Visit note: tending robots for a rental firm

The customer rents machine-tending cells to job shops, a few months at a time. Units are craned about, set up by strangers and now and then driven into a chuck. They want a six-axis industrial robot arm on a floor pedestal, with a gripping head that brings a blank and takes the finished part away in one visit.

What they need:
- 12 kg at the tool flange, gripping head included. It must hold two workpieces of 4 kg each.
- 1,441 mm reach, from the base axis to the wrist centre.
- At least 300° of swing about the base. The tool must turn 180° either way with its hoses connected.
- 200°/s on the three main axes and 350°/s on the wrist axes.
- Repeatability of ±0.05 mm.
- No hose or cable outside the forearm or wrist. Renters tear them off.
- Arm alone under 165 kg, for a small workshop crane.
- Two shifts a day in coolant mist and fine chips.
- Any motor changed on site within one shift.
- ISO 10218-1 applies.

What it must fit:
- Their cell layout fixes the mounting face: centre 480 mm above the floor, tilted back 10°.
- Foot: four M16 screws on a 298 mm square.
- Tool face: 62 mm pilot, 50 mm bore, eight M4 on a 56 mm circle, one 4 mm dowel.
- The pedestal also carries their floor scanner, 108 mm square, close to the ground.
- Control cabinet (200 V class), 24 V and air at 6 bar are already there.

We would build 3,000 arms a year. Most leave bare; pedestals and gripping heads are far fewer.

On our side: we are machine builders working from castings and machined parts. We cannot generate bevel or hypoid gears or lap gear flanks, and we have no furnace for ageing castings.

**Design reasoning**

**What the tilt and the reach do to the axes**

I start with the arm stretched out level. Links of 640 mm and 700 mm, with a 195 mm rise at the elbow and the shoulder 75 mm ahead of the base axis, give 75 + 640 + √(700² + 195²) = 1,441.7 mm. I let the payload's centre lie 145 mm ahead of the flange, and the flange 75 mm ahead of the wrist centre.

The shoulder (J2) then holds 12 × 9.81 × 1.587 = 187 Nm of payload. The arm beyond it I estimate at 49 kg, centred 0.73 m out: another 350 Nm. That makes about 540 Nm, so I buy a reducer rated 600 Nm, with a 1,500 Nm peak. The elbow (J3) comes to about 230 Nm by the same estimate, against 245 Nm rated. That is tight, and the castings must be weighed before I trust it.

The 10° tilt gives the base axis (J1) a gravity load that a level robot lacks. With the arm out sideways it is about 580 × sin 10° = 100 Nm. J1 has 490 Nm rated and 1,000 Nm peak. With an estimated 69 kg m² stretched out, the motor's own rotor left aside, the remaining 900 Nm reaches 200°/s in about 0.27 s.

At the wrist, J4 and J5 each carry 12 × 9.81 × 0.22 = 26 Nm. J6 gets 11 Nm, which allows the load to sit 93 mm off its axis.

**Getting the cables through the middle**

A J1 motor on the reducer's axis would be simplest, but it blocks the way for a 19 mm cable trunk. A motor on the turret would add 9 kg to what J1 swings. I hang it inside the base, 105 mm ahead of the axis. A 26-tooth pinion drives a 114-tooth wheel on a hollow 25:1 reducer, 109.6 in all, and the trunk rises through a 45 mm tube. The motor leaves downward through a 140 mm window in the pedestal top.

The lower arm stands on one side only. A fork would need a second bearing at each joint and would close in the elbow. The price is a side moment of roughly 50 Nm at rest on the shoulder reducer's own bearings, and about twice that with the arm out sideways on the tilted face. J2 and J3 have their motors on the axis, with ratios of 120 and 106.7.

From the turret the harness hangs in a loop, climbs outside the lower arm, with the motor cables under a steel guard, and enters the elbow. From there to the wrist it is inside, apart from the short leads to the J3 and J4 motors and a short air hose on the elbow's left side. J1 twists 510 mm of free cable by 170° and J4 twists 415 mm by 190°, or 333° and 458° per metre. I therefore use fine-stranded single cores and thin pairs, loose in sleeves.

**A wrist without bevel gears**

The J5 and J6 motors could sit in the elbow and drive through nested tubes. That would take 2.4 kg from 0.52 m out and save J3 12 Nm. But two more tubes, with 3 mm walls and 1.5 mm gaps, would shrink the 54 mm passage to 36 mm. I put the motors in the forearm, behind a wall that keeps them apart from the hoses.

The J5 and J6 motors lie along the forearm, so their drives must turn through a right angle; J4's motor lies across the elbow and needs the same. Belts from crosswise motors would avoid that at the wrist, but on a 70 mm pulley one would have to pull 58 / 0.035 = 1,660 N at J5's peak, and its stretch would show at the tool. Bevel and hypoid pairs are beyond our machines. Face gears are not: the pinion is an ordinary hobbed spur gear, and the ring's gaps are milled to the shape that pinion sweeps.

- J4: 126/30 × 89/10 = 37.4. The 1.27 Nm motor gives 40 Nm after 15% losses, against 26 Nm.
- J5: 103/15 × 46/10 = 31.6, giving 34 Nm. It needs 26 Nm, plus 11 × 22/48 = 5 Nm passed on by J6 and about 1 Nm for the head's own weight, so only some 2 Nm is spare.
- J6: 114/28 × 50/10 × 48/22 = 44.4. The 0.48 Nm motor gives 18 Nm, against 11 Nm.

J6 is driven through the J5 axis, so tilting the wrist also turns the tool, and the controller must compensate. We cannot lap, so each ring gear sits on a shim chosen between 0.4 and 0.6 mm until its mesh has under 0.02 mm of play. The meshes are then run in. Crossed roller bearings carry the joints: 80 × 120 × 16 at J4, and 70 × 86 × 8 at J5 and J6.

**Castings that stay as cast**

At 3,000 a year, sand casting suits all the large links. The base is grey iron and the turret ductile iron, since their weight barely moves. Lower arm, elbow, forearm and wrist are A356, sized for the as-cast state. At its slimmest the lower arm is a hollow box about 111 by 59 mm with 8 mm walls. With I near 3 × 10⁶ mm⁴, the full 1,500 Nm gives 1,500,000 × 55 / 3,000,000 = 28 MPa. As-cast A356 yields at about 80 MPa, but J1's sideways pull, the core holes and fatigue have still to be reckoned in.

Soft aluminium shows its weakness under screw heads. Nine M8 screws of class 12.9 hold the elbow by friction: 9 × 24,000 × 0.15 × 0.032 = 1,040 Nm, against a 612 Nm peak. A bare head would press with 24,000 / 69 = 350 MPa, which the casting cannot bear. One 2 mm steel ring under all nine heads brings the average to about 86 MPa. Near the heads it is more, so I must still work out how much preload is lost, and whether the ring must be thicker.

Gears are case-hardened 16MnCr5. The two elbow covers are moulded ABS, and the flat covers are laser-cut sheet. The pedestal is needed in far smaller numbers, so it is laser-cut plate, welded: 12 mm sides, 6 mm webs, and four bolted floor brackets. The scanner hangs beneath it.

**Bought units and hard use**

Motors, the three large reducers, bearings, seals, valves and grippers are bought. Every motor has a brake and an absolute encoder, with backup cells on the base. J2 has a steel stop pin in a rubber buffer, which is too weak: at 200°/s it meets about 60 × 3.49² / 2 = 365 J, and within 3.5 mm of rubber that means over 100 kN. The 24 mm pin would bend, so pin, buffer and boss must be redesigned. J1 and J3 have tapped seats for stops, but none is fitted. Every arm must leave with both fitted, and both have still to be worked out. J1's may cost some swing, and the harness loop, which sweeps just over its seat, must be led higher. At 200°/s the stretched arm brings 69 × 3.49² / 2 = 420 J to it. J3's seats suit only a shortened travel, since they pass each other near its zero: for the full 275° the elbow's dog must sit elsewhere.

**Building and mending it**

The base comes first, with its reducer and motor, and is bolted to the welded pedestal where one is ordered. Then follow turret, lower arm, elbow with forearm, and the wrist as a bench-built unit. The harness is threaded last, before the covers close.

The J1 to J4 motors come off from outside, J1 after two covers and J4 after one. For J5 or J6 the wrist comes off first, on four M6 screws and two dowels. The brakes are in the motors, so the arm must be slung or propped before any of the J1 to J4 motors is drawn. A forgotten sling drops the arm, so a warning is stencilled in paint beside each of these motors: by the base hatch, on the turret and twice on the elbow housing.

**Check against the brief**

- Payload: met on rated torque at J1, J4 and J6; to be tested at J2 and J3, whose loads of 540 and 230 Nm rest on estimated masses, and at J5, whose spare 2 Nm rests on assumed losses. If J5 falls short, it needs a larger motor.
- Two 4 kg workpieces: met on mass, since a head of about 3 kg leaves 4.5 kg each. Grip is not met: at 250 N and a friction of 0.1 the fingers hold 2 × 250 × 0.1 = 50 N, against 39 N at rest and, with an estimated 60 kg m² about the shoulder, 4 × (9.81 + 1.587 × (1,500 − 540) / 60) = 141 N when J2 lifts at full torque. It needs stronger grippers, with the hose cover and the breakaway joint at most 1 kg heavier in all, gentler starts and stops while they hold a part, and a test with them.
- Reach: met, 1,441 mm.
- Base swing: met, 340° without the J1 stop, which may take up to 40° of it.
- Tool turn with hoses: met, 270° either way as the controller's limit. How long the hoses last is to be tested.
- Wrist speed: met. 350°/s asks 2,590 rpm of J6's motor, the fastest, and about 3,780 rpm if J5 tilts at full speed too; 250 W at 0.48 Nm means 4,970 rpm.
- Main-axis speed: not met yet. At 200°/s all three motors run above the speed that their rated power and torque give. J2 needs 4,000 rpm, while 2.5 kW at 8 Nm means 2,980 rpm; J3 is worse, with 3,560 rpm against 2,390. All three need windings that carry their load at these speeds. Such windings draw more current for the same torque: J2's 7.5 A would become 7.5 × 4,000 / 2,980 = 10.1 A, and the base connector's contacts carry 10 A. Windings, amplifiers, wires and connector have to be chosen together.
- Repeatability: not met yet. Play of 0.02 mm at J5's 41 mm tooth radius becomes 0.11 mm at the payload, so ±0.05 mm holds only while weight keeps the teeth on one flank. The 0.04 mm between J5's spur gears adds 0.07 mm, which no shim can take out. J1's spur gears add 0.12 / 85.5 / 25 × 1,660 = 0.09 mm sideways. Finer shims and closer-cut spur gears must bring the play down; how far has to be worked out over the gears of all six axes, and whether unlapped teeth then still run freely has to be tried.
- No hoses outside forearm or wrist: not met yet; within the outline, but not fully covered. The gripper's two air hoses cross a gap of 94 mm between the wrist's cheeks, open above and below, where chips and hands would reach them bare. They therefore run in a woven nylon sleeve. Their last few centimetres show at the grippers and need a cover, which has to be worked out round the stronger grippers.
- Arm mass: met at 145 kg, on two eye bolts. Craned with pedestal and head it is about 245 kg, and one eye may have to bear all of it. Plain M10 eyes carry 230 kg straight up and less at a slant, so these are high-tensile ones of 400 kg each. A trial lift must find an arm pose in which it hangs level.
- Mounting face, foot, tool face and scanner: met as given, with 480 mm and 10°, M16 on 298 mm, a 62 mm pilot, 50 mm bore, eight M4 on 56 mm and a 4 mm dowel, and the 108 mm scanner 14 mm off the floor.
- Mist and chips: not met yet. The gears run behind lip seals and O-rings, but the elbow cover has openings for the harness, which need rubber lips. How these close round the plugs and the neck has to be worked out, and then tested.
- Two shifts a day: life not shown; it must be calculated for reducers, bearings and gears, and tried on the twisted cables.
- Runs into a chuck: not shown. Nothing is made to give way first, so a breakaway joint at the gripping head has to be designed.
- Motor change within a shift: to be tested; J5 and J6 are the slow ones.
- ISO 10218-1: not met yet, as the J1 and J3 stops are missing and J2's is too weak; to be tested once they are fitted.

Two limits of travel remain in the cell. Straight ahead, J2 must stop at 125° to clear the pedestal's nose, and with this gripper J5 must stay within 120° each way.

**Stops, grip and play still to mend**

The model that follows has none of the changes still asked for above. Stops, windings with their amplifiers, wires and connector, shims and spur gears hold up every arm, and the grippers and breakaway joint every head; cover and lips can follow before the first rental.

design.py (build123d, millimetres) builds the pieces and their assembly, and ends with product, the parts list, where each made piece names the folder of its shop programs. Its other words: bodies: what moves as one, the first standing still; joins: how the copies of a body hold; joints: a tree, each at 0 in the pose drawn; couples: gears, screws, belts and cables; order: each copy with the way it comes from, and how far; show: about six seconds of the product at work; stands: false if it is held, hung or bolted down; mounted: what a wall, door or bench holds; yearly: how many are made in a year; spec: the ratings, loads, sizes and flows of such a product; drives: what moves each axis; tools: tool points with their payload; harnesses: wires and cables with their ends, holds and runs, cut to length. Part 1 of 5:

FILE: design.py
"""Six-axis hollow-wrist industrial robot, 12 kg and 1441 mm, on an inclined pedestal, with a double gripper."""
import math
from bisect import bisect
from collections import namedtuple
from functools import cache
from itertools import accumulate

from build123d import *


# ---- Axes. The robot's frame: origin in the mounting face, x to the right, y forward, z up.
MOUNT_HEIGHT, INCLINE = 480, 10
SHOULDER_AHEAD, SHOULDER_HEIGHT = 75, 450
LOWER_ARM, ELBOW_RISE, FOREARM, FLANGE_REACH = 640, 195, 700, 75
# Only J2 has hard stops yet; J1 and J3 have tapped seats for theirs, which every arm needs and which are still to be worked out.
# These are the bare robot's ranges. In the cell the controller keeps the arm off the pedestal's nose (J2 past 125, straight ahead),
# this gripper off the forearm (J5 within 120 each way), and its hoses from winding up (J6 within 270 each way)
RANGES = {"J1": (-170, 170), "J2": (-90, 145), "J3": (-85, 190), "J4": (-190, 190), "J5": (-180, 180), "J6": (-450, 450)}

# ---- Shop standards
Thread = namedtuple("Thread", "pitch drill clear head key")
METRIC = {3: Thread(0.5, 2.5, 3.4, 5.5, 2.5), 4: Thread(0.7, 3.3, 4.5, 7, 3), 5: Thread(0.8, 4.2, 5.5, 8.5, 4),
          6: Thread(1, 5, 6.6, 10, 5), 8: Thread(1.25, 6.8, 9, 13, 6), 10: Thread(1.5, 8.5, 11, 16, 8),
          12: Thread(1.75, 10.2, 14, 18, 10), 16: Thread(2, 14, 18, 24, 14)}
LEAD_IN, DRAFT, PRESS = 0.5, 1.5, 0.01
NIP = 0.2  # a clamp stands this far off its housing or shaft, so that it bears on the bearing's ring alone
SHIM = 0.5  # under each ring gear; chosen from 0.4 to 0.6 in steps of 0.02, until its mesh has under 0.02 of play
SLOT_PLAY = 1  # each way, of the dowel that stands in a slot
MARK_D, MARK_DEPTH = 3, 2.5  # witness marks, in line across each joint at its zero
# Every screw takes threadlocker; hatches and the flat joints of the gear chambers are bedded in liquid gasket

# ---- Pedestal
PEDESTAL_WIDTH, PEDESTAL_SIDE, PEDESTAL_WEB = 260, 12, 6
PEDESTAL_REAR, PEDESTAL_FRONT, PEDESTAL_KNEE, PEDESTAL_HEEL = -195, 500, 200, 42
PEDESTAL_BOTTOM, PEDESTAL_CHIN, FRONT_HEIGHT = 105, 318, 380
SLOT_SIZE = (150, 56, 26)  # for the cables: width, height, corner radius
MOUNT_PLATE, MOUNT_CORNER, MOUNT_THICK = 390, 50, 20
MOTOR_WINDOW = 140  # the J1 motor comes out through it
BRACKETS = {"Long": (160, 280), "Short": (405, 170)}  # middle, length
BRACKET_THICK, BRACKET_HEIGHT, BRACKET_TOE, BRACKET_HOLES = 10, 222, 105, (115, 140, 165, 190)
BRACKET_BOLTS = BRACKET_HOLES[1::2]  # the other two holes set the pedestal lower
GUSSET_WIDTH, GUSSET_HEIGHT, GUSSET_INSET = 62, 135, 35
SCANNER_AT, SCANNER_FLOOR, SCANNER_HEIGHT, SCANNER_WIDTH, SCANNER_POST = -143, 14, 135, 108, 70

# ---- Base
FOOT, FOOT_THICK, FOOT_SEAT, FOOT_BOLTS = 340, 19, 17, 298
BASE_PLAN = [(117, -169), (135, -80), (135, 105), (102, 197)]  # right half, at the foot
BASE_EAVES, BASE_HEIGHT, BASE_RING, BASE_NOSE = 198, 252, 250, 218
BASE_WALL, BASE_DECK, J1_MOTOR_SEAT, J1_GEAR_FLOOR = 8, 192, 197, 218
BASE_REAR, BASE_SIDE, BASE_FRONT = -175, -138, 200  # machined pads
TIE_BAR_AT, TIE_BAR_HEIGHT = -62, 50
PANEL_WIDTH, PANEL_HEIGHT, PANEL_MIDDLE, PANEL_THICK = 218, 172, 108, 6
GASKET, GASKET_SQUEEZED = 1.5, 1  # closed-cell foam; the panel seats on washers that lie in its holes
PANEL_WINDOW = (184, 138)
CONNECTOR_AT, AIR_INLET_AT, EARTH_AT = (-30, 12), (65, 48), (80, 0)
TOOTHED_WASHER = 0.6  # under each earth screw, pressed flat
BOARD_AT, BOARD_SIZE, BOARD_THICK, BOARD_STANDOFF = (0, -42), (130, 40), 1.6, 8
HATCH_AT, HATCH_D, COVER_SHEET = (20, 105), 112, 2
BATTERY_AT, BATTERY_BOX = (-42, 82), (84, 84, 64)

# ---- Turret
TURRET_HEIGHT, TURRET_D, TURRET_THICK, RIB_TOP = 302, 180, 26, 60
DRUM_D, J2_MOTOR_FACE, DRUM_END = 196, 50, 114
MOTOR_RECESS, MOTOR_WALL, CARRIER_PILOT = 16, 30, 3  # from a motor's flange toward its reducer
CLIP_POST, LOOP_LUG_AT, LOOP_LUG_TURN, LOOP_DROP = 72, (90, -59, 39), 25, 52
STOP_RADIUS, STOP_D, STOP_LENGTH, STOP_OVERRUN = 112, 31, 27, 14.5
STOP_PIN, STOP_SPIGOT, STOP_HEAD = 24, 32, 3  # the steel pin inside the buffer
J1_TUBE_D, J1_TUBE_BORE, J1_TUBE_SPIGOT, J1_TUBE_FLANGE, J1_TUBE_SEAT = 50, 45, 56, 84, 12

# ---- Lower arm. Rows: along the arm; front, rear; inner, outer; fullness; parting.
ARM_PARTING, ARM_WALL = 161, 8
ARM_ROWS = [(*row, ARM_PARTING) for row in (
    (-98, -98, 98, 136, 174, 5), (35, -88, 97, 138, 183, 5), (100, -46, 92, 146, 203, 5), (200, -8, 103, 151, 210, 5),
    (300, 3, 114, 152, 211, 5), (400, -4, 108, 151, 209, 5), (500, -32, 93, 146, 201, 5), (570, -60, 80, 141, 191, 5),
    (635, -74, 74, 139, 183, 5), (714, -74, 74, 139, 180, 5))]
ARM_PAD, ARM_CABLE_LINE, ARM_CONDUIT_LINE, ARM_CLIPS = 212, 48, 80, (178, 498)
ARM_CORE_HOLES, ARM_CORE_HOLE = (265, 415), 36
ARM_BOSSES = [(168, 70), (222, 78), (378, 84), (432, 78)]
ARM_BOSS_FACE, ARM_STOP_FACE = 146, 142
GUARD_MIDDLE, GUARD_LENGTH, GUARD_WIDTH, GUARD_HEIGHT, GUARD_SHEET, GUARD_SLOPE, GUARD_CROWN = 340, 236, 92, 25, 2, 70, 40

# ---- Elbow; lengths along J4 count from the J3 axis
J3_MOTOR_FACE, ELBOW_RIGHT, ELBOW_LEFT, ELBOW_DISC = 55, 88, -40, 136
ELBOW_REAR, ELBOW_NOSE, ELBOW_BARREL, NOSE_D, NECK_TOP = 120, 226, 168, 132, 72
NECK_WALL, NECK_SIDE, NECK_THROAT, NECK_WINDOW = 10, 26, 6, 70  # left wall, wall on the reducer's side, radius under the barrel, width of the harness's way
WASHER_RING_BORE, WASHER_RING_THICK = 48, 2  # under the heads of the J3 carrier's screws
WING_WIDTH, WING_TOP, WING_TIP = 90, 316, 73
J4_SLANT, J4_PLANE, J4_MOUNT, HUMP_WIDTH = 30, 167, 101, 82
J4_BEARING_AT, J4_CHAMBER, J4_HUB_END, J4_BORE, J4_CAP_D, J4_CAP_THICK, J4_TUBE_D = 193, 146, 231, 54, 164, 8, 60
ENTRY_AT, ENTRY_SLANT, ENTRY_HOLES = (144, 48), 45, ((-18, 27), (20, 22))
BOX_LEFT, BOX_RIGHT, BOX_BOTTOM, BOX_TOP, BOX_DEPTH, SHELL = -88, 102, 75, 264, 209, 2.5
FRAME_SHEET, FRAME_LEFT, FRAME_HALF = 4, -82, 58
SHELL_FILLET, SHUT_OFF = 1.5, 3  # inside corners of both covers; the sides of their openings lean where the mould shuts on itself

# ---- Forearm. Rows: along J4; below, above; left, right; fullness (right, left); parting.
FOREARM_WALL, FOREARM_FLANGE, FOREARM_PAD, FOREARM_HATCH_AT = 4.5, 10, 106, 432
FOREARM_ROWS = [(221, -56, 56, -56, 56, (2, 2), 0), (255, -56, 56, -56, 58, (2, 2), 0), (318, -55, 55, -53, 86, (3.2, 2.4), 22),
                (385, -55, 55, -51, 102, (5, 2.9), 48), (440, -56, 56, -50, 104, (6, 3), 58), (562, -56, 56, -50, 104, (6, 3), 58)]
FOREARM_DRAIN_AT = 263
PARTITION_KNEE, PARTITION_SLANT, PARTITION_HOLE = (405, 24), 45, 18  # the wall between the hose passage and the motors

# ---- Wrist, from its centre
WRIST_REAR, WRIST_ROOT, WRIST_LEFT, WRIST_RIGHT, WRIST_RADIUS, ROOT_HEIGHT = 116, 88, -52, 128, 54, 114
CHEEK_INNER, CHEEK_OUTER, LEFT_CHEEK, WRIST_COVER = 59, 114, 10, 5
WRIST_CHAMBER, J5_PINION_AT, J6_PINION_AT, WRIST_SEAT = 94, 89, 93, 59
HEAD_D, HEAD_REAR, HEAD_FRONT = 102, 6, 57
HEAD_FLOOR, PROUD = 14.5, 1  # both wrist bearings stand proud of their seats, and centre their retainers
SEAL_LAND, RETAINER_THICK, TRUNNION_BORE, CROSS_BEARINGS, LINER_D = 75, 6, 46, (44, 72), 53
TOOL_BORE, TOOL_PILOT, TOOL_CIRCLE = 50, 62, 56  # hollow tool flange: 62 h7 pilot, 8 x M4, dowel 4 H7

# ---- Gripper
ADAPTER_D, ADAPTER_LENGTH, TOOL_PLATE = 82, 72, 12
GRIPPER_SIZE, JAW_AT, JAW_HEIGHT, JAW_STROKE = (76, 42, 46), 14, 5, 10
FINGER_SIZE = (26, 38, 70)

# ---- Harness: the bundles through J1 and along the lower arm, and the conduit beside it
TRUNK_D, LOOP_D, BUNDLE_D, CONDUIT_D, CLIP_SLANTS = 19, 17, 20, 16, (18, -18)
WRIST_BUNDLE_D, TIE_POST_LENGTH, TIE_TONGUE = 10, 70, 28

# ---- Bought drives, of usual frame sizes
# cord: of the O-ring on its pilot; sockets: how far behind the flange, unless they are in the cap. The shafts have keys to DIN 6885.
Servo = namedtuple("Servo", "square pilot spigot circle bolt flange shaft shaft_length shoulder key body cap cord sockets")
LARGE, MEDIUM = Servo(130, 110, 5, 145, 8, 12, 19, 35, 7, 6, 142, 45, 2, (78, 122)), Servo(90, 80, 5, 100, 6, 9, 14, 35, 7, 5, 133, 38, 2, (84, 118))
SMALL, MINI = Servo(60, 50, 3, 70, 4, 6, 9, 25, 3.5, 3, 76, 18, 1, (17, 36)), Servo(40, 30, 3, 46, 3, 5, 8, 25, 3.5, 3, 90, 20, 1, ())
TILT = SMALL._replace(sockets=())
Reducer = namedtuple("Reducer", "flange flange_from body carrier hollow pin_circle pin throw module sun planet journal post circle count bolt")
J1_RV = Reducer(236, 24, 190, 166, 52, 170, 7, 1.4, 1.25, 60, 36, 16, 28, 214, 10, 10)
J2_RV = Reducer(184, 36, 152, 132, 34, 132, 6, 1.15, 1, 18, 54, 16, 20, 168, 16, 8)
J3_RV = Reducer(134, 36, 110, 94, 26, 94, 4, 0.8, 0.8, 18, 48, 11, 14, 122, 16, 6)
RV_PINS, RV_FACE, RV_END, RV_GEARS, RV_DISCS, RV_DISC = 40, 50, 56, (58, 66), (18.4, 28.6), 10

# ---- Bearings and seals: bore, outside, width
B626, B6000, B6804, B6812, B6903, B6904 = (6, 19, 6), (10, 26, 8), (20, 32, 7), (60, 78, 10), (17, 30, 7), (20, 37, 9)
WAVE_WASHER, WAVE_SHEET = (21.4, 25.6, 1.4), 0.3  # as fitted; 3.2 high when free, it preloads a pinion shaft's bearings with 40 N
J4_BEARING, WRIST_BEARING = (80, 120, 16), (70, 86, 8)
J1_SEAL, J4_FRONT_SEAL, J4_REAR_SEAL, WRIST_SEAL = (J1_TUBE_D, 72, 8), (90, 110, 12), (J4_TUBE_D, 80, 8), (SEAL_LAND, 83, 4)  # the last is a slim special
LINER_SEAL = (55, 63, 5)
J1_CARRIER_RING, J4_HUB_RING = 62, 58  # bores of the O-rings that keep the grease from these two bolt circles
GROOVE_DEPTH, GROOVE_WIDTH = 0.75, 1.4  # of a face seal, in cords

# ---- Gears
Gear = namedtuple("Gear", "module teeth shift topped", defaults=(0, 0))  # topped: modules turned off the tips
J1_PINION, J1_WHEEL = Gear(1.5, 26), Gear(1.5, 114)
OFFSET_PINION, CROSS_PINION = Gear(1.5, 10, 0.4, 0.1), Gear(1.5, 22)
FaceGear = namedtuple("FaceGear", "teeth pinion offset inner outer")
J4_RING, J5_RING = FaceGear(89, OFFSET_PINION, 0, 63, 72), FaceGear(46, OFFSET_PINION, -17.5, 36, 46)
J6_RING, FLANGE_RING = FaceGear(50, OFFSET_PINION, -19, 39, 46), FaceGear(48, CROSS_PINION, 0, 34.5, 39)
Train = namedtuple("Train", "servo pinion wheel bearing teeth seat wheel_at tail_at plate_at motor_angle")  # lengths from the ring gear's axis
J4_TRAIN = Train(SMALL, Gear(0.5, 30, 0.5), Gear(0.5, 126, -0.5), B6904, (61, 72), 85, 95, 104, J4_MOUNT, 90)
J5_TRAIN = Train(TILT, Gear(0.5, 15, 0.3), Gear(0.5, 103, -0.3), B6904, (27, 45), WRIST_SEAT, 90.5, WRIST_REAR, WRIST_REAR, -6)
J6_TRAIN = Train(MINI, Gear(0.5, 28, 0.5), Gear(0.5, 114, -0.5), B6804, (29, 45), WRIST_SEAT, 107, WRIST_REAR, WRIST_REAR, 199)
WHEEL_WIDTH, MOTOR_PLATE, BACKLASH = 8, 16, 0.08
FLANK_PLAY, GAP_FLOOR = 0.005, 1.1  # of a face gear: the play on each flank, and the least width at the foot of a gap


# ======== Sketches and features
X, Y, Z = Vector(1, 0, 0), Vector(0, 1, 0), Vector(0, 0, 1)
UP, DOWN = (Align.CENTER, Align.CENTER, Align.MIN), (Align.CENTER, Align.CENTER, Align.MAX)
# Machined features go into the piece from a plane whose normal points outward.
Holes = namedtuple("Holes", "plane points d depth sink", defaults=(None,))  # sink: counterbore diameter and depth
Tapped = namedtuple("Tapped", "plane points d depth fine", defaults=(None,))  # fine: pitch, if not coarse
Reamed = namedtuple("Reamed", "plane points d depth")
Bore = namedtuple("Bore", "plane d depth mouth at", defaults=(0, (0, 0)))  # mouth: depth of its lead-in
Pocket = namedtuple("Pocket", "plane sketch depth")


def facing(origin, way):
    """The plane that looks along way; on upright faces its y points up."""
    return Plane(origin, x_dir=X if abs(way.Z) > 0.99 else Z.cross(way), z_dir=way)


def polar(radius, angle):
    return radius * math.cos(math.radians(angle)), radius * math.sin(math.radians(angle))


def bolt_circle(diameter, count, start=0):
    return [polar(diameter / 2, start + 360 * k / count) for k in range(count)]


def corners(width, height, radius=None, at=(0, 0)):
    spots = [(at[0] + i * width / 2, at[1] + j * height / 2) for i, j in ((1, -1), (1, 1), (-1, 1), (-1, -1))]
    return [(*spot, radius) for spot in spots] if radius else spots


def seen_from(plane, feature, place=Location()):
    """A mating piece's hole pattern in this plane's coordinates."""
    spots = [plane.to_local_coords((place * feature.plane.location * Pos(*point)).position) for point in feature.points]
    return [(spot.X, spot.Y) for spot in spots]


def outline(points, plane=Plane.XY):
    """A polygon; a third number rounds that corner."""
    area = sum(a[0] * b[1] - a[1] * b[0] for a, b in zip(points, [*points[1:], points[0]]))
    with BuildSketch() as sketch:
        Polygon(*[point[:2] for point in points][::1 if area > 0 else -1], align=None)
        for x, y, radius in (point for point in points if len(point) > 2):
            fillet(sketch.vertices().sort_by_distance((x, y, 0))[0], radius)
    return plane * sketch.face()


def circles(*rounds):
    """The outline of overlapping circles (x, y, diameter)."""
    with BuildSketch() as sketch:
        for x, y, diameter in rounds:
            with Locations((x, y)):
                Circle(diameter / 2)
    return sketch.sketch


def chamfered(points):
    """A half section (radius, z); a third number chamfers that corner."""
    out = []
    for before, here, after in zip([points[-1], *points], points, [*points[1:], points[0]]):
        if len(here) == 2:
            out.append(here)
            continue
        for other in (before, after):
            share = here[2] / math.dist(here[:2], other[:2])
            out.append((here[0] + (other[0] - here[0]) * share, here[1] + (other[1] - here[1]) * share))
    return out


def turn(points, plane=Plane.XY, mode=Mode.ADD):
    """Revolves a half section about the plane's normal."""
    revolve(plane * outline(chamfered(points), Plane.XZ), Axis(plane.origin, plane.z_dir), mode=mode)


def boss(plane, diameter, depth, draft=DRAFT, mode=Mode.ADD):
    """A round pad whose face lies in the plane and which widens behind it."""
    turn([(0, 0), (diameter / 2, 0), (diameter / 2 + depth * math.tan(math.radians(draft)), -depth), (0, -depth)], plane, mode)


def block(points, plane, front, back, edge):
    """A body that tapers to both sides of its parting plane, with rounded rims."""
    with BuildPart() as part:
        for way, depth in ((1, front), (-1, back)):
            if depth:
                extrude(outline(points), way * depth, taper=DRAFT)
                if edge:
                    fillet(part.faces().sort_by(Axis.Z)[-1 if way > 0 else 0].edges(), edge)
    return plane * part.part


def pitch_of(tapped):
    return tapped.fine or METRIC[tapped.d].pitch


def tap_drill(tapped):
    """Diameter and full depth of the hole under a thread."""
    return tapped.d - tapped.fine if tapped.fine else METRIC[tapped.d].drill, tapped.depth + 2 * pitch_of(tapped)


def ream_drill(reamed):
    """Diameter and full depth of the hole that is reamed."""
    return reamed.d - 0.2, reamed.depth + 0.7


def hole_section(feature):
    r, depth = feature.d / 2, feature.depth
    if isinstance(feature, (Tapped, Reamed)):
        drill, deep = tap_drill(feature) if isinstance(feature, Tapped) else ream_drill(feature)
        side = [(r, 0), (r, -depth), (drill / 2, -depth), (drill / 2, -deep)]
    elif isinstance(feature, Bore) and feature.mouth is not None:
        side = [(r + LEAD_IN, -feature.mouth), (r, -feature.mouth - LEAD_IN), (r, -depth)]
    elif isinstance(feature, Holes) and feature.sink:
        side = [(feature.sink[0] / 2, 0), (feature.sink[0] / 2, -feature.sink[1]), (r, -feature.sink[1]), (r, -depth)]
    else:
        side = [(r, 0), (r, -depth)]
    return [(0, side[0][1]), *side, (0, side[-1][1])]


def machine(*features):
    """Cuts pockets, bores and hole patterns into the piece that is being built."""
    for feature in features:
        if isinstance(feature, Pocket):
            extrude(feature.plane * feature.sketch, feature.depth, dir=-feature.plane.z_dir, mode=Mode.SUBTRACT)
            continue
        hole = Solid.revolve(outline(hole_section(feature), Plane.XZ), 360, Axis.Z)
        with Locations(feature.plane), Locations(*([feature.at] if isinstance(feature, Bore) else feature.points)):
            add(hole, mode=Mode.SUBTRACT)


def countersink(patterns):
    """Breaks the mouths of threads that lie open to the hand."""
    for tapped in patterns:
        with Locations(tapped.plane), Locations(*tapped.points):
            Cone(tapped.d / 2 - LEAD_IN, tapped.d / 2 + 3 * LEAD_IN, 4 * LEAD_IN, mode=Mode.SUBTRACT)


def clearance(plane, tapped, depth, place=Location(), sink=None):
    """Clearance holes for the screws of a mating piece's tapped pattern."""
    return Holes(plane, seen_from(plane, tapped, place), METRIC[tapped.d].clear, depth, sink)


def slot_and_hole(plane, points, d, depth):
    """The seats for two dowels that stand in the mating piece: a slot that points at the second, and a reamed hole."""
    first, second = map(Vector, points)
    return Pocket(plane, SlotCenterPoint(first, first + (second - first).normalized() * SLOT_PLAY, d), depth), Reamed(plane, points[1:], d, depth)


def witness(spot, way):
    return Holes(facing(spot, way), [(0, 0)], MARK_D, MARK_DEPTH)


# ======== Flowing links
def section(x, y0, y1, z0, z1, n, mid, slope):
    """The outline across X at x: y0 to y1 wide at height mid, z0 to z1 high; n is its fullness, slope its draft."""
    y, half, edges = (y0 + y1) / 2, (y1 - y0) / 2, []
    for high, power in zip((z1 - mid, z0 - mid), n):
        lean = min(slope * abs(high), 0.6 * half)
        turns = [k * math.pi / 400 for k in range(401)]
        rise = [abs(math.sin(t)) ** (2 / power) if 0 < k < 400 else 0 for k, t in enumerate(turns)]
        fine = [Vector(x, y + (half - lean * r) * math.copysign(abs(math.cos(t)) ** (2 / power), math.cos(t)), mid + high * r) for t, r in zip(turns, rise)]
        run = [0, *accumulate((b - a).length for a, b in zip(fine, fine[1:]))]
        spots = [(bisect(run, s := run[-1] * k / 12) - 1, s) for k in range(1, 12)]
        points = [fine[0], *(fine[i] + (fine[i + 1] - fine[i]) * ((s - run[i]) / (run[i + 1] - run[i])) for i, s in spots), fine[-1]]
        ways = [Vector(0, -lean, way * high).normalized() * (run[-1] / 12) for way in (1, -1)]
        edges.append(Edge.make_spline(points, ways, parameters=list(range(13)), scale=False))
    return Wire(edges)


def rounded_end(row, depth, how):
    """Rows that close an end over depth: a "dome", or a barrel about "z"."""
    x, y0, y1, z0, z1, n, mid = row
    y, out = (y0 + y1) / 2, []
    for f in (0.12, 0.2, 0.3, 0.4, 0.5, 0.6, 0.7, 0.8, 0.87, 0.93, 0.97, 0.99, 1):
        fz = f if how == "dome" else 1 - (1 - f) ** 4 * 1.3
        out.append((x + depth * (1 - math.sqrt(1 - f * f)), y + (y0 - y) * f, y + (y1 - y) * f, mid + (z0 - mid) * fz, mid + (z1 - mid) * fz, n, mid))
    return out


def evened(rows):
    """Rows at even steps, on curves that pass through the given ones and never overshoot them."""
    flat = [(*r[:5], *(r[5] if isinstance(r[5], tuple) else (r[5], r[5])), r[6]) for r in rows]
    steps = [math.hypot(b[0] - a[0], max(abs(v - u) for u, v in zip(a[1:5], b[1:5]))) for a, b in zip(flat, flat[1:])]
    rates = [[(v - u) / h for u, v in zip(a, b)] for a, b, h in zip(flat, flat[1:], steps)]
    slopes = [rates[0], *([2 * p * q / (p + q) if p * q > 0 else 0 for p, q in zip(a, b)] for a, b in zip(rates, rates[1:])), rates[-1]]
    out, count = [], min(max(round(sum(steps) / 15), 20), 40)
    for i in range(count):
        s, k = i * sum(steps) / (count - 1), 0
        while k < len(steps) - 1 and s > steps[k]:
            s, k = s - steps[k], k + 1
        t, h = s / steps[k], steps[k]
        r = [(1 + 2 * t) * (1 - t) ** 2 * a + t * (1 - t) ** 2 * h * p + t * t * (3 - 2 * t) * b + t * t * (t - 1) * h * q
             for a, b, p, q in zip(flat[k], flat[k + 1], slopes[k], slopes[k + 1])]
        out.append((*r[:5], (r[5], r[6]), r[7]))
    return out


def lofted(rows, wall=0.0, start=None, end=None, draft=DRAFT):
    """A smooth solid along X through rows; with wall, the room inside it. start, end: (depth, "dome" or "z")."""
    if wall:
        near = [(rows[max(k - 1, 0)], rows[min(k + 1, len(rows) - 1)]) for k in range(len(rows))]
        rows = [(r[0], *(r[i] + wall * math.hypot(1, (b[i] - a[i]) / (b[0] - a[0])) * (1 if i % 2 else -1) for i in range(1, 5)), *r[5:])
                for r, (a, b) in zip(rows, near)]
    first = rounded_end(rows[0], *start) if start else rows[:1]
    last = rounded_end(rows[-1], -end[0], end[1])[::-1] if end else rows[-1:]
    rows = evened(first + rows[1:-1] + last)
    near = [(rows[max(k - 1, 0)], rows[min(k + 1, len(rows) - 1)]) for k in range(len(rows))]
    steep = [min(math.hypot(1, max(abs(b[1] - a[1]), abs(b[2] - a[2])) / (b[0] - a[0])), 4) for a, b in near]
    return Solid.make_loft([section(*r, math.tan(math.radians(draft)) * s) for r, s in zip(rows, steep)])


# ======== Gear teeth, 20 degree involutes
def tip_radius(gear):
    return gear.module * (gear.teeth / 2 + 1 + gear.shift - gear.topped)


def root_radius(gear):
    return gear.module * (gear.teeth / 2 - 1.25 + gear.shift)


def centre_distance(first, second):
    return first.module * (first.teeth + second.teeth) / 2


def half_tooth(gear, radius):
    """Half the angle that a tooth spans at this radius, in radians."""
    pressure, pitch = math.radians(20), gear.module * gear.teeth / 2
    local = math.acos(min(pitch * math.cos(pressure) / radius, 1))
    thick = gear.module * (math.pi / 2 + 2 * gear.shift * math.tan(pressure) - BACKLASH / 2)
    return thick / (2 * pitch) + math.tan(pressure) - pressure - math.tan(local) + local


def spur_outline(gear):
    """The outline of a spur gear with a tooth on +x."""
    root, tip, steps = root_radius(gear), tip_radius(gear), 10 if gear in (OFFSET_PINION, CROSS_PINION) else 4
    radii = [root + (tip - root) * k / steps for k in range(steps + 1)]
    with BuildSketch() as sketch:
        with BuildLine():
            edges = []
            for k in range(gear.teeth):
                rising, falling, following = ([Vector(polar(r, 360 * tooth / gear.teeth + side * math.degrees(half_tooth(gear, r)))) for r in radii]
                                              for tooth, side in ((k, -1), (k, 1), (k + 1, -1)))
                edges += [Edge.make_spline(rising), Edge.make_line(rising[-1], falling[-1]),
                          Edge.make_spline(falling[::-1]), Edge.make_line(falling[0], following[0])]
            add(edges)
        make_face()
    return sketch.sketch


def spur_teeth(gear, start, end):
    extrude(Pos(0, 0, start) * spur_outline(gear), end - start, dir=Z)


def mesh_angle(wheel, pinion, bearing):
    """How a pinion that stands at this bearing from its wheel is turned to mesh with it."""
    return bearing + 180 + (180 + bearing * wheel.teeth) / pinion.teeth


def pinion_height(ring):
    """From a face gear's root plane to its pinion's axis."""
    return tip_radius(ring.pinion) + 0.25 * ring.pinion.module


def tooth_height(ring):
    return 2 * ring.pinion.module


def swept_span(ring, x, height):
    """The y from and to which one pinion tooth sweeps through a face gear, at x and a height over the root."""
    below, tip, reached = pinion_height(ring) - height, tip_radius(ring.pinion), []
    for k in range(41):
        radius = below + (tip - below) * (k / 40) ** 2
        for swing in (math.acos(min(below / radius, 1)) * side for side in (1, -1)):
            for flank in (1, -1):
                turned = (swing + flank * half_tooth(ring.pinion, radius)) * ring.pinion.teeth / ring.teeth
                reached.append((ring.offset + radius * math.sin(swing) - x * math.sin(turned)) / math.cos(turned))
    return min(reached), max(reached)


def gap_sections(ring):
    """Sections through one tooth gap as the pinion generates it: x, and both flanks as (y, z) from the foot up."""
    first = math.sqrt(ring.inner ** 2 - (abs(ring.offset) + 2.5) ** 2) - 0.2
    last = math.sqrt(ring.outer ** 2 - max(abs(ring.offset) - 3, 0) ** 2) + 0.2
    foot, top, out = 0.35 * ring.pinion.module, tooth_height(ring) + 0.05, []
    for x in (first + (last - first) * k / 24 for k in range(25)):
        near, far = [], []
        for z in (foot + (top - foot) * (k / 9) ** 1.5 for k in range(10)):
            low, high = swept_span(ring, x, z)
            ease = max(FLANK_PLAY, (GAP_FLOOR - (high - low)) / 2)
            near.append((low - ease, z))
            far.append((high + ease, z))
        out.append((x, near, far))
    return out


def tooth_gap(ring):
    sections = []
    for x, *flanks in gap_sections(ring):
        near, far = ([Vector(x, y, z) for y, z in flank] for flank in flanks)
        floor = [near[0], Vector(x, near[0].Y, 0), Vector(x, far[0].Y, 0), far[0]]
        rising, falling = (Edge.make_spline(flank, parameters=list(range(len(flank)))) for flank in (far, near[::-1]))
        sections.append(Wire([*[Edge.make_line(a, b) for a, b in zip(floor, floor[1:])], rising, Edge.make_line(far[-1], near[-1]), falling]))
    return Solid.make_loft(sections)


def face_teeth(ring):
    """Cuts the tooth gaps of a face gear whose root plane is z = 0."""
    with PolarLocations(0, ring.teeth):
        add(tooth_gap(ring), mode=Mode.SUBTRACT, clean=False)


def pinion_place(ring):
    """A pinion's place in its face gear's frame; its z counts from the gear's axis."""
    return Plane((0, ring.offset, pinion_height(ring)), x_dir=-Z, z_dir=X).location


def motor_spot(train):
    return polar(centre_distance(train.wheel, train.pinion), train.motor_angle)


def motor_place(train):
    """A wrist motor's place in its pinion shaft's frame."""
    return facing((*motor_spot(train), train.plate_at + MOTOR_PLATE), -Z).location


# ======== Frames of the links and drives
ROBOT = Pos(0, 0, MOUNT_HEIGHT) * Rot(INCLINE, 0, 0)
TURRET = ROBOT * Pos(0, 0, TURRET_HEIGHT)
SHOULDER = ROBOT * Pos(0, SHOULDER_AHEAD, SHOULDER_HEIGHT)
ARM = SHOULDER * Plane((0, 0, 0), x_dir=Z, z_dir=X).location
ELBOW = SHOULDER * Pos(0, 0, LOWER_ARM)
ROLL = ELBOW * Pos(0, 0, ELBOW_RISE)
TUBE = ROLL * Plane((0, 0, 0), x_dir=Y, z_dir=X).location
WRIST = ROLL * Pos(0, FOREARM, 0)
TOOL = WRIST * facing((0, FLANGE_REACH, 0), Y).location

J1_OFFSET = centre_distance(J1_PINION, J1_WHEEL)
J1_REDUCER, J1_MOTOR = TURRET * facing((0, 0, 0), -Z).location, ROBOT * Pos(0, J1_OFFSET, J1_MOTOR_SEAT) * Rot(0, 0, -90)
J2_REDUCER = SHOULDER * facing((J2_MOTOR_FACE + MOTOR_WALL, 0, 0), X).location
J3_REDUCER = ELBOW * facing((J3_MOTOR_FACE + MOTOR_WALL, 0, 0), X).location
J2_INPUT, J3_INPUT = J2_REDUCER * Pos(0, 0, -MOTOR_WALL), J3_REDUCER * Pos(0, 0, -MOTOR_WALL)
J2_MOTOR, J3_MOTOR = J2_INPUT * Rot(0, 0, -45), J3_INPUT * Rot(0, 0, 180)
J4_WAY = (-X).rotate(Axis.Y, -J4_SLANT)
J4_GEAR = ROLL * Plane((0, J4_PLANE + pinion_height(J4_RING), 0), x_dir=J4_WAY, z_dir=-Y).location
J5_ROOT, J6_ROOT = J5_PINION_AT - pinion_height(J5_RING), J6_PINION_AT + pinion_height(J6_RING)  # these two rings face each other
J5_GEAR, J6_GEAR = (WRIST * Plane((root, 0, 0), x_dir=-Y, z_dir=way).location for root, way in ((J5_ROOT, X), (J6_ROOT, -X)))
FLANGE_GEAR = WRIST * facing((0, pinion_height(FLANGE_RING), 0), -Y).location
J4_SHAFT, J5_SHAFT, J6_SHAFT = J4_GEAR * pinion_place(J4_RING), J5_GEAR * pinion_place(J5_RING), J6_GEAR * pinion_place(J6_RING)
CROSS_SHAFT = FLANGE_GEAR * pinion_place(FLANGE_RING)
J4_MOTOR, J5_MOTOR, J6_MOTOR = J4_SHAFT * motor_place(J4_TRAIN) * Rot(0, 0, -90), J5_SHAFT * motor_place(J5_TRAIN), J6_SHAFT * motor_place(J6_TRAIN)


def within(frame, place):
    """A place as seen from a link's frame."""
    return frame.inverse() * place


def spot_on(plane, place):
    spot = plane.to_local_coords(place.position)
    return spot.X, spot.Y


def motor_bores(servo, plane, depth, at=(0, 0)):
    """The recess for a motor's O-ring, and the bore for its pilot."""
    recess = GROOVE_DEPTH * servo.cord
    return [Bore(plane, servo.pilot + 2 * GROOVE_WIDTH * servo.cord, recess, None, at), Bore(plane, servo.pilot, depth, recess, at)]


def motor_taps(servo, plane, at=(0, 0), start=45):
    spots = [(at[0] + x, at[1] + y) for x, y in bolt_circle(servo.circle, 4, start)]
    return Tapped(plane, spots, servo.bolt, {3: 8, 4: 9.5, 6: 13, 8: 15}[servo.bolt])


def spur_room(trains, shafts, motors):
    """The outline of the room for wheels and motor pinions."""
    return circles(*[(*spot, 2 * tip_radius(train.wheel) + 3) for spot, train in zip(shafts, trains)], *[(*spot, 24) for spot in motors])


def case_bolts(reducer):
    """The bolt circle in a reducer's flange, in the reducer's frame."""
    return Holes(Plane.XY.offset(RV_FACE), bolt_circle(reducer.circle, reducer.count), METRIC[reducer.bolt].clear, RV_FACE - reducer.flange_from)


def carrier_taps(diameter, angles, size):
    return Tapped(facing((0, 0, 0), -Z), [polar(diameter / 2, angle) for angle in angles], size, 17)


BETWEEN_CRANKS = [middle + step for middle in (60, 180, 300) for step in (-26, 0, 26)]
CARRIER_TAPS = {J1_RV: carrier_taps(132, (60, 80, 100, 140, 160, 180, 200, 220, 260, 280, 300), 10),
                J2_RV: carrier_taps(90, BETWEEN_CRANKS, 10), J3_RV: carrier_taps(64, BETWEEN_CRANKS, 8)}


# ======== Base. A casting's stock is the metal that is faced off it.
BASE_TOP, BASE_SOLE, BASE_CEILING = Plane.XY.offset(BASE_HEIGHT), facing((0, 0, 0), -Z), facing((0, J1_OFFSET, BASE_DECK), -Z)
PANEL_SEAT, HATCH_SEAT = facing((0, BASE_REAR, PANEL_MIDDLE), -Y), facing((BASE_SIDE, *HATCH_AT), -X)
BATTERY_SEAT = facing((BATTERY_AT[0], BASE_FRONT, BATTERY_AT[1]), Y)
J1_MOTOR_FACE = BASE_CEILING.offset(BASE_DECK - J1_MOTOR_SEAT)
J1_CHAMBER = BASE_HEIGHT - J1_GEAR_FLOOR
BASE_BORES = [Bore(BASE_TOP, J1_RV.body, 7), Bore(BASE_TOP, 182, J1_CHAMBER, None), Bore(BASE_TOP, B6812[1] - PRESS, J1_CHAMBER + B6812[2], J1_CHAMBER),
              Bore(BASE_TOP, J1_SEAL[1], J1_CHAMBER + 19, J1_CHAMBER + B6812[2]), Bore(BASE_TOP, 56, BASE_HEIGHT - BASE_DECK + 1, None)]
J1_MOTOR_POCKET = Pocket(BASE_CEILING, outline(corners(LARGE.square + 2, LARGE.square + 2, 12)), J1_MOTOR_SEAT - BASE_DECK)
J1_MOTOR_BORES = [*motor_bores(LARGE, J1_MOTOR_FACE, LARGE.spigot + 1), Bore(J1_MOTOR_FACE, 46, 40, None), Bore(J1_MOTOR_FACE, 24, 46, None)]
J1_CASE_TAPS = Tapped(BASE_TOP, case_bolts(J1_RV).points, J1_RV.bolt, 17)
J1_MOTOR_TAPS = motor_taps(LARGE, J1_MOTOR_FACE)
FOOT_HOLES = Holes(Plane.XY.offset(FOOT_THICK), corners(FOOT_BOLTS, FOOT_BOLTS), METRIC[16].clear, FOOT_THICK, (32, FOOT_THICK - FOOT_SEAT))
FOOT_DOWELS = Reamed(BASE_SOLE, [(155, 0), (-155, 0)], 10, 12)
FOOT_DOWEL_SEATS = slot_and_hole(*FOOT_DOWELS)
PANEL_TAPS = Tapped(PANEL_SEAT, [(x, y) for x in (-100, 0, 100) for y in (-78, 78)], 5, 9)
HATCH_TAPS = Tapped(HATCH_SEAT, bolt_circle(HATCH_D - 14, 4, 45), 5, 9)
BATTERY_TAPS = Tapped(BATTERY_SEAT, [(0, 49), (0, -49)], 5, 9)
BATTERY_PORT = Holes(BATTERY_SEAT, [(38, 0)], 12, 20)
BASE_GREASE = [Tapped(facing((side * (BASE_RING / 2 + 8), 0, 230), side * X), [(0, 0)], 10, 10, 1) for side in (1, -1)]
BASE_GREASE_WAYS = [Holes(port.plane, port.points, 6, 44) for port in BASE_GREASE]
J1_STOP_TAPS = Tapped(Plane.XY.offset(BASE_NOSE), [(-20, 175), (20, 175)], 10, 14)
BASE_EARTH_TAP = Tapped(facing((70, TIE_BAR_AT - 12, TIE_BAR_HEIGHT), -Y), [(0, 0)], 5, 10)
BASE_MARK = witness((0, -J1_RV.flange / 2 - 3, BASE_HEIGHT), Z)


def stock_pad(plane, diameter, stock):
    if stock:
        extrude(plane * circles((0, 0, diameter)), stock, dir=plane.z_dir)


def tie_tongue(plane, radius):
    """Leaves a knobbed tongue for a cable tie standing in a cored room."""
    turn([(0, 0), (radius, 0), (radius, TIE_TONGUE - 5), (radius + 0.5, TIE_TONGUE - 4), (radius + 0.5, TIE_TONGUE, 1), (0, TIE_TONGUE)], plane, Mode.SUBTRACT)


def base_plan(height, inset=0):
    """The wall's outline at a height."""
    lean = inset + (height - FOOT_THICK) * math.tan(math.radians(DRAFT))
    half = [(x - lean, y - lean * math.copysign(1, y) * (abs(y) > 150), 9) for x, y in BASE_PLAN]
    return outline(half + [(-x, y, r) for x, y, r in half[::-1]], Plane.XY.offset(height))


def base_outside(stock=0):
    eaves = base_plan(BASE_EAVES)
    angles = [math.degrees(math.atan2((edge @ 0).Y, (edge @ 0).X)) for edge in eaves.outer_wire().order_edges()]
    ring = Wire([Edge.make_circle(BASE_RING / 2, Plane.XY.offset(BASE_HEIGHT - 7), a, b) for a, b in zip(angles, [*angles[1:], angles[0]])])
    with BuildPart() as base:
        extrude(outline(corners(FOOT, FOOT, 21)), FOOT_THICK, taper=DRAFT)
        if stock:
            extrude(outline(corners(FOOT, FOOT, 21)), -stock, taper=DRAFT)
        loft([base_plan(-stock), eaves], ruled=True)  # ahead of the foot the wall runs down to the sole
        add(Solid.make_loft([eaves.outer_wire(), ring], ruled=True))  # faceted roof
        boss(BASE_TOP.offset(stock), BASE_RING - 2, 12 + stock)
        add(block(corners(184, 90, 10, (0, 145)), Plane.XY.offset(BASE_EAVES - 4), BASE_NOSE - BASE_EAVES + 4, 0, 5))  # hood over the motor
        extrude(outline(corners(PANEL_WIDTH + 2, PANEL_HEIGHT + 2, 6), PANEL_SEAT.offset(stock)), -14 - stock)
        extrude(outline(corners(BATTERY_BOX[0] + 14, BATTERY_BOX[1] + 30, 6), BATTERY_SEAT.offset(stock)), -10 - stock)
        boss(HATCH_SEAT.offset(stock), HATCH_D + 4, 10 + stock)
        for port in BASE_GREASE:
            boss(port.plane, 18, 14)
    return base.part


def base_room():
    with BuildPart() as room:
        loft([base_plan(-30, BASE_WALL), base_plan(BASE_DECK, BASE_WALL)], ruled=True)
        fillet(room.faces().sort_by(Axis.Z)[-1].edges(), 5)
        with Locations((0, TIE_BAR_AT, TIE_BAR_HEIGHT)):  # bar to which the harness is tied
            Cylinder(7, FOOT, rotation=(0, 90, 0), mode=Mode.SUBTRACT)
        tie_tongue(facing((0, TIE_BAR_AT - 1, TIE_BAR_HEIGHT - 5), -Y), 6)
        boss(BASE_EARTH_TAP.plane, 18, 20, mode=Mode.SUBTRACT)
        extrude(outline(corners(*PANEL_WINDOW, 12), PANEL_SEAT.offset(6)), -30)
        boss(HATCH_SEAT.offset(6), HATCH_D - 30, 28, 0)
    return room.part


def make_base():
    with BuildPart() as base:
        add(base_outside())
        add(base_room(), mode=Mode.SUBTRACT)
        machine(*BASE_BORES, J1_CASE_TAPS, FOOT_HOLES, J1_MOTOR_POCKET, *J1_MOTOR_BORES, J1_MOTOR_TAPS, *FOOT_DOWEL_SEATS)
        machine(PANEL_TAPS, HATCH_TAPS, BATTERY_TAPS, BATTERY_PORT, *BASE_GREASE, *BASE_GREASE_WAYS, J1_STOP_TAPS, BASE_EARTH_TAP, BASE_MARK)
    return base.part


# ======== Turret
J2_RISE = SHOULDER_HEIGHT - TURRET_HEIGHT
TURRET_TOP, TURRET_SOLE = Plane.XY.offset(TURRET_THICK), facing((0, 0, -CARRIER_PILOT), -Z)
J2_MOTOR_SEAT, DRUM_MOUTH = facing((J2_MOTOR_FACE, SHOULDER_AHEAD, J2_RISE), -X), facing((DRUM_END, SHOULDER_AHEAD, J2_RISE), X)
DRUM_DEPTH = DRUM_END - J2_MOTOR_FACE - MOTOR_WALL
TURRET_PILOT = Bore(TURRET_SOLE, J1_RV.carrier, CARRIER_PILOT)
TURRET_BORES = [Bore(TURRET_TOP, J1_TUBE_FLANGE + 1, TURRET_THICK - J1_TUBE_SEAT, None), Bore(TURRET_TOP, J1_TUBE_SPIGOT, TURRET_THICK + 1, TURRET_THICK - J1_TUBE_SEAT)]
TURRET_HOLES = clearance(TURRET_TOP, CARRIER_TAPS[J1_RV], TURRET_THICK, within(TURRET, J1_REDUCER), (19, 11))
J1_TUBE_TAPS = Tapped(Plane.XY.offset(J1_TUBE_SEAT), bolt_circle(72, 4, 45), 4, 8)
DRUM_BORES = [Bore(DRUM_MOUTH, J2_RV.flange + 1, 9, None), Bore(DRUM_MOUTH, J2_RV.body + 4, DRUM_DEPTH - CARRIER_PILOT, None),
              Bore(DRUM_MOUTH, J2_RV.carrier, DRUM_DEPTH, DRUM_DEPTH - CARRIER_PILOT)]
J2_MOTOR_BORES = motor_bores(LARGE, J2_MOTOR_SEAT, MOTOR_RECESS)
J2_SHAFT_HOLE = Holes(J2_MOTOR_SEAT.offset(-MOTOR_RECESS), [(0, 0)], J2_RV.hollow + 2, MOTOR_WALL - MOTOR_RECESS)
J2_CARRIER_HOLES = clearance(J2_SHAFT_HOLE.plane, CARRIER_TAPS[J2_RV], J2_SHAFT_HOLE.depth, within(TURRET, J2_REDUCER))
J2_MOTOR_TAPS = motor_taps(LARGE, J2_MOTOR_SEAT, start=0)
EYE_TAPS = [Tapped(Plane.XY.offset(J2_RISE + 98), [(64, SHOULDER_AHEAD + 13)], 10, 20.5), Tapped(Plane.XY.offset(40), [polar(77, 240)], 10, 20.5)]
TURRET_CLIP_TAP = Tapped(Plane.XY.offset(CLIP_POST), [(60, -50)], 6, 12)
LOOP_CLIP_TAP = Tapped(facing(LOOP_LUG_AT, (-Y).rotate(Axis.Z, LOOP_LUG_TURN)), [(0, 0)], 6, 12)
TURRET_USER_TAPS = Tapped(Plane.XY.offset(34), [(0, -89), (50, -89)], 6, 10)
RIB_TAP = Tapped(Plane.XY.offset(RIB_TOP), [(-30, 86)], 8, 12)
TURRET_GREASE = Tapped(Plane(DRUM_MOUTH.location * Pos(0, 0, -52) * Rot(0, 0, 125) * Pos(95, 0, 0) * Rot(0, 90, 0)), [(0, 0)], 10, 10, 1)
TURRET_GREASE_WAY = Holes(TURRET_GREASE.plane, [(0, 0)], 6, 42)
TURRET_MARK = witness((DRUM_END - 14, SHOULDER_AHEAD + DRUM_D / 2, J2_RISE), Y)


def turret_outside(stock=0):
    drum, r = facing((0, SHOULDER_AHEAD, J2_RISE), X), DRUM_D / 2
    with BuildPart() as turret:
        revolve(outline([(0, -CARRIER_PILOT - stock), (TURRET_D / 2, -CARRIER_PILOT - stock), (TURRET_D / 2, 33, 4), (78, 33, 3),
                         (76, TURRET_THICK), (0, TURRET_THICK)], Plane.XZ), Axis.Z)
        revolve(drum * outline([(0, J2_MOTOR_FACE - stock), (85, J2_MOTOR_FACE - stock), (85, J2_MOTOR_FACE + 3), (r, 88, 20), (r, DRUM_END), (0, DRUM_END)], Plane.XZ),
                Axis(drum.origin, X))
        # neck, front rib and the post for the harness clip
        loft([outline(points, Plane.XY.offset(z)) for z, points in (
            (20, [(46, -20, 6), (84, -20, 6), (82, 28, 20), (46, 76, 5)]), (55, [(52, -10, 6), (98, -10, 6), (98, 82, 20), (52, 108, 5)]),
            (105, [(54, 4, 6), (106, 4, 6), (106, 146, 20), (54, 146, 5)]))])
        loft([outline(points, Plane.XY.offset(z)) for z, points in (
            (10, [(-40, 68, 2), (-10, 77, 30), (28, 73, 30), (58, 50, 2), (62, 62, 2), (28, 84, 30), (-12, 88, 30), (-43, 77, 2)]),
            (RIB_TOP, [(-40, 70, 2), (-10, 79, 30), (28, 76, 30), (60, 56, 2), (64, 104, 2), (28, 108, 30), (-12, 105, 30), (-43, 96, 2)]))], ruled=True)
        add(block([(46, -62, 6), (68, -58, 6), (80, -4, 6), (50, -4, 6)], Plane.XY.offset(20), CLIP_POST - 20, 0, 2))
        add(block([(-24, -22, 4), (10, -9, 8), (10, 9, 8), (-24, 22, 4)], LOOP_CLIP_TAP.plane.offset(-9), 9, 9, 2))  # lug for the clip above the loop
        add(block(corners(84, 24, 6, (26, -88)), Plane.XY.offset(20), 14, 10, 3))  # pad for the user's brackets
        extrude(outline([(40, -80), (66, -80), (74, -45), (55, -58)], Plane.XY.offset(12)), 18)
        extrude(outline([(-9, 14), (0, -2, 1), (9, 14)], facing((0, -TURRET_D / 2 - 7, 0), -Y)), -10)  # pointer to the J1 zero mark
        for tap in (*EYE_TAPS, TURRET_GREASE):
            boss(Plane(tap.plane.location * Pos(*tap.points[0])), 20 if tap is TURRET_GREASE else 26, 18, 3)
        for limit, side in zip(RANGES["J2"], (-1, 1)):  # lugs that the J2 stop meets
            lug = Plane(drum.location * Rot(0, 0, 90 - limit - side * STOP_OVERRUN) * Rot(90, 0, 0))
            add(block([(r - 4, 92, 3), (STOP_RADIUS + 8, 108, 6), (STOP_RADIUS + 8, 128, 4), (r - 4, 128, 3)], lug, 11, 11, 2))
    return turret.part


def make_turret():
    with BuildPart() as turret:
        add(turret_outside())
        machine(TURRET_PILOT, *TURRET_BORES, TURRET_HOLES, J1_TUBE_TAPS, *EYE_TAPS, TURRET_CLIP_TAP, LOOP_CLIP_TAP, TURRET_USER_TAPS, RIB_TAP)
        machine(*DRUM_BORES, *J2_MOTOR_BORES, J2_SHAFT_HOLE, J2_CARRIER_HOLES, J2_MOTOR_TAPS, TURRET_GREASE, TURRET_GREASE_WAY, TURRET_MARK)
    return turret.part


# ======== Lower arm: x runs from J2 to J3, y backward, z along both axes
J2_SEAT, J3_SEAT = (facing((along, 0, face + MOTOR_WALL + RV_FACE), -Z) for along, face in ((0, J2_MOTOR_FACE), (LOWER_ARM, J3_MOTOR_FACE)))
ARM_BACK = Plane.XY.offset(ARM_PAD)
J2_SEAT_BORES, J3_SEAT_BORES = ([Bore(seat, rv.body, 7), Bore(seat, rv.body - 12, 26, None)] for seat, rv in ((J2_SEAT, J2_RV), (J3_SEAT, J3_RV)))
J2_CASE_TAPS, J3_CASE_TAPS = (Tapped(seat, case_bolts(rv).points, rv.bolt, 2 * rv.bolt + 2) for seat, rv in ((J2_SEAT, J2_RV), (J3_SEAT, J3_RV)))
STOP_BORE = Bore(facing((STOP_RADIUS, 0, ARM_STOP_FACE), -Z), STOP_PIN, STOP_SPIGOT)
STOP_TAP = Tapped(STOP_BORE.plane.offset(-STOP_SPIGOT), [(0, 0)], 8, 13)
J3_STOP_TAPS = Tapped(facing((LOWER_ARM - 85, 8, 106), -Z), [(0, -18), (0, 18)], 10, 20)
ARM_MARKS = [witness(seat.origin + (0, side * (rv.flange / 2 + 0.5), 3), side * Y) for seat, rv, side in ((J2_SEAT, J2_RV, -1), (J3_SEAT, J3_RV, 1))]
ARM_USER_TAPS = Tapped(facing((0, 0, ARM_BOSS_FACE), -Z), [(x, -y) for x, y in ARM_BOSSES], 6, 8)
HUB_BOSS_TAP = Tapped(facing((88, 64, 139), -Z), [(0, 0)], 8, 12)
GUARD_TAPS = Tapped(ARM_BACK, corners(GUARD_LENGTH - 30, GUARD_WIDTH - 16, at=(GUARD_MIDDLE, ARM_CABLE_LINE + 6)), 5, 10)
GUARD_SEAT = Plane((GUARD_MIDDLE, ARM_CABLE_LINE + 6, ARM_PAD))
ARM_CLIP_TAPS = Tapped(ARM_BACK, [(along, ARM_CABLE_LINE - 18) for along in ARM_CLIPS], 6, 23)
HOLDER_TAPS = Tapped(ARM_BACK, [(along + x, ARM_CONDUIT_LINE + y) for along, slant in zip(ARM_CLIPS, CLIP_SLANTS) for x, y in bolt_circle(32, 2, slant)], 5, 9)
ARM_GREASE = [Tapped(facing((along, reach, seat.origin.Z + 19), Y), [(0, 0)], 10, 10, 1) for along, reach, seat in ((16, 100, J2_SEAT), (LOWER_ARM + 12, 76, J3_SEAT))]
ARM_GREASE_WAYS = [Holes(port.plane, port.points, 6, 35) for port in ARM_GREASE]
ARM_OPEN_TAPS = [J3_STOP_TAPS, ARM_USER_TAPS, HUB_BOSS_TAP, *ARM_GREASE]

def arm_outside(stock=0):
    with BuildPart() as arm:
        add(lofted(ARM_ROWS, start=(-ARM_ROWS[0][0], "z"), end=(ARM_ROWS[-1][0] - LOWER_ARM, "z")))
        for seat, reducer in ((J2_SEAT, J2_RV), (J3_SEAT, J3_RV)):
            boss(seat.offset(stock), reducer.flange, ARM_PARTING - 1 - seat.origin.Z + stock)
        extrude(outline([(152, 14, 12), (345, 6, 300), (524, 6, 12), (524, 88, 12), (445, 99, 200), (320, 104, 300), (152, 93, 12)], ARM_BACK.offset(stock)),
                ARM_PARTING + 2 - ARM_PAD - stock, taper=-DRAFT)  # pad for the cable guard and clips
        boss(STOP_BORE.plane.offset(stock), STOP_D + 4, 14 + stock, 3)
        for spot in ARM_USER_TAPS.points:
            boss(Plane(ARM_USER_TAPS.plane.location * Pos(*spot)), 14, 12, 20)
        boss(HUB_BOSS_TAP.plane, 20, 14, 15)
        add(block(corners(24, 70, 8), J3_STOP_TAPS.plane.offset(-49), 49, 0, 4))  # lug under J3, for its stop
        for port in ARM_GREASE:
            extrude(outline(corners(20, 12, 3, (port.plane.origin.X, port.plane.origin.Y - 6)), Plane.XY.offset(ARM_PARTING)),
                    port.plane.origin.Z - 10 - ARM_PARTING, taper=0.6)
    return arm.part


def arm_room():
    """The cored hollow between the hubs, with the two prints that hold its core."""
    rows = [(*row[:5], 4, ARM_PARTING + 17) for row in ((STOP_RADIUS + 24, -22, 95, 158, 205), *ARM_ROWS[3:7])] + [(560, -38, 84, 146, 193, 4, ARM_PARTING + 9)]
    with BuildPart() as room:
        add(lofted(rows, ARM_WALL, start=(25, "dome"), end=(25, "dome")))
        with Locations(*[(along, GUARD_SEAT.origin.Y, 190) for along in ARM_CORE_HOLES]):
            Cone(ARM_CORE_HOLE / 2 + 1, ARM_CORE_HOLE / 2 - 1, 50, align=UP)
    return room.part


def make_lower_arm():
    with BuildPart() as arm:
        add(arm_outside())
        add(arm_room(), mode=Mode.SUBTRACT)
        machine(*J2_SEAT_BORES, *J3_SEAT_BORES, J2_CASE_TAPS, J3_CASE_TAPS, STOP_BORE, STOP_TAP, J3_STOP_TAPS, ARM_USER_TAPS, HUB_BOSS_TAP, *ARM_MARKS)
        machine(GUARD_TAPS, ARM_CLIP_TAPS, HOLDER_TAPS, *ARM_GREASE, *ARM_GREASE_WAYS)
        countersink(ARM_OPEN_TAPS)
    return arm.part


# ======== Elbow housing
J3_MOTOR_SEAT, ELBOW_SIDE = facing((J3_MOTOR_FACE, 0, 0), -X), facing((ELBOW_RIGHT, 0, 0), X)
ELBOW_BACK, ELBOW_FRONT = facing((0, ELBOW_REAR, ELBOW_RISE), -Y), facing((0, ELBOW_NOSE, ELBOW_RISE), Y)
J4_SEAT = Plane(within(ELBOW, J4_SHAFT) * Pos(0, 0, J4_MOUNT))
ENTRY_SEAT = Plane(ELBOW_SIDE.location * Pos(*ENTRY_AT) * Rot(0, 0, ENTRY_SLANT))
J3_PILOT, J3_MOTOR_BORES = Bore(ELBOW_SIDE, J3_RV.carrier, CARRIER_PILOT), motor_bores(MEDIUM, J3_MOTOR_SEAT, MOTOR_RECESS)
J3_SHAFT_HOLE = Holes(ELBOW_SIDE.offset(-CARRIER_PILOT), [(0, 0)], J3_RV.hollow + 2, MOTOR_WALL - MOTOR_RECESS)
J3_CARRIER_HOLES = clearance(J3_SHAFT_HOLE.plane, CARRIER_TAPS[J3_RV], J3_SHAFT_HOLE.depth, within(ELBOW, J3_REDUCER))
J3_MOTOR_TAPS = motor_taps(MEDIUM, J3_MOTOR_SEAT)
J4_DEPTH = J4_BEARING_AT - ELBOW_REAR + NIP
J4_BORES = [Bore(ELBOW_BACK, J4_CHAMBER, J4_DEPTH), Bore(ELBOW_BACK, J4_BEARING[1], J4_DEPTH + J4_BEARING[2] - NIP, J4_DEPTH)]
J4_SEAL_BORE = Bore(ELBOW_FRONT, J4_FRONT_SEAL[1], 18)
J4_CLAMP_TAPS = Tapped(ELBOW_BACK.offset(-J4_DEPTH), bolt_circle(132, 8, 22.5), 5, 11)
J4_CAP_TAPS = Tapped(ELBOW_BACK, [polar(78, middle + step) for middle in (90, 270) for step in (-35, 0, 35)], 4, 9)
J4_SPUR_POCKET = Pocket(J4_SEAT, spur_room([J4_TRAIN], [(0, 0)], [motor_spot(J4_TRAIN)]), J4_MOUNT - J4_TRAIN.wheel_at + 1)
J4_PINION_BORES = [Bore(J4_SEAT, J4_TRAIN.bearing[1], J4_MOUNT - J4_TRAIN.seat, J4_SPUR_POCKET.depth), Bore(J4_SEAT, 28, 32, None),
                   Bore(J4_SEAT, 19, 16, None, motor_spot(J4_TRAIN))]
J4_PLATE_TAPS = Tapped(J4_SEAT, [(30, -30), (-30, -30), (20, 75), (-20, 75)], 5, 11)
J4_PLATE_DOWELS = Reamed(J4_SEAT, [(30, 36), (-30, 36)], 5, 8)
J4_COVER_TAPS = Tapped(J4_SEAT, [(20, -62), (-20, -62)], 4, 9)
ENTRY_TAPS = Tapped(ENTRY_SEAT, corners(88, 46), 4, 9)
ELBOW_CLIP_TAP = Tapped(Plane.XY.offset(NECK_TOP), [(40, 76)], 6, 16)
WING_TAPS = Tapped(Plane.XY.offset(WING_TOP - 0.6), corners(60, 26, at=(0, 112)), 8, 10)  # equipment pad, which falls away to both sides by its draft
ELBOW_GREASE = [Tapped(facing((66, -ELBOW_DISC / 2, 0), -Y), [(0, 0)], 10, 10, 1), Tapped(facing((ELBOW_RIGHT, J4_PLANE, ELBOW_RISE), X), [(0, 0)], 10, 10, 1)]
ELBOW_GREASE_WAYS = [Holes(port.plane, port.points, 6, 30) for port in ELBOW_GREASE]
ELBOW_USER_TAPS = Tapped(ELBOW_GREASE[0].plane, [(2, 26), (2, -26)], 6, 10)
J3_DOG_TAP = Tapped(ELBOW_SIDE, [(-24, -66)], 10, 18)  # for the dog of J3's stop; for the full travel it must sit elsewhere
ELBOW_OPEN_TAPS = [WING_TAPS, ELBOW_USER_TAPS, J3_DOG_TAP, *ELBOW_GREASE]
ELBOW_MARKS = [witness((ELBOW_RIGHT - 5, -ELBOW_DISC / 2 - 5, 0), -Y), witness((0, ELBOW_NOSE, ELBOW_RISE + NOSE_D / 2 - 5), Y)]
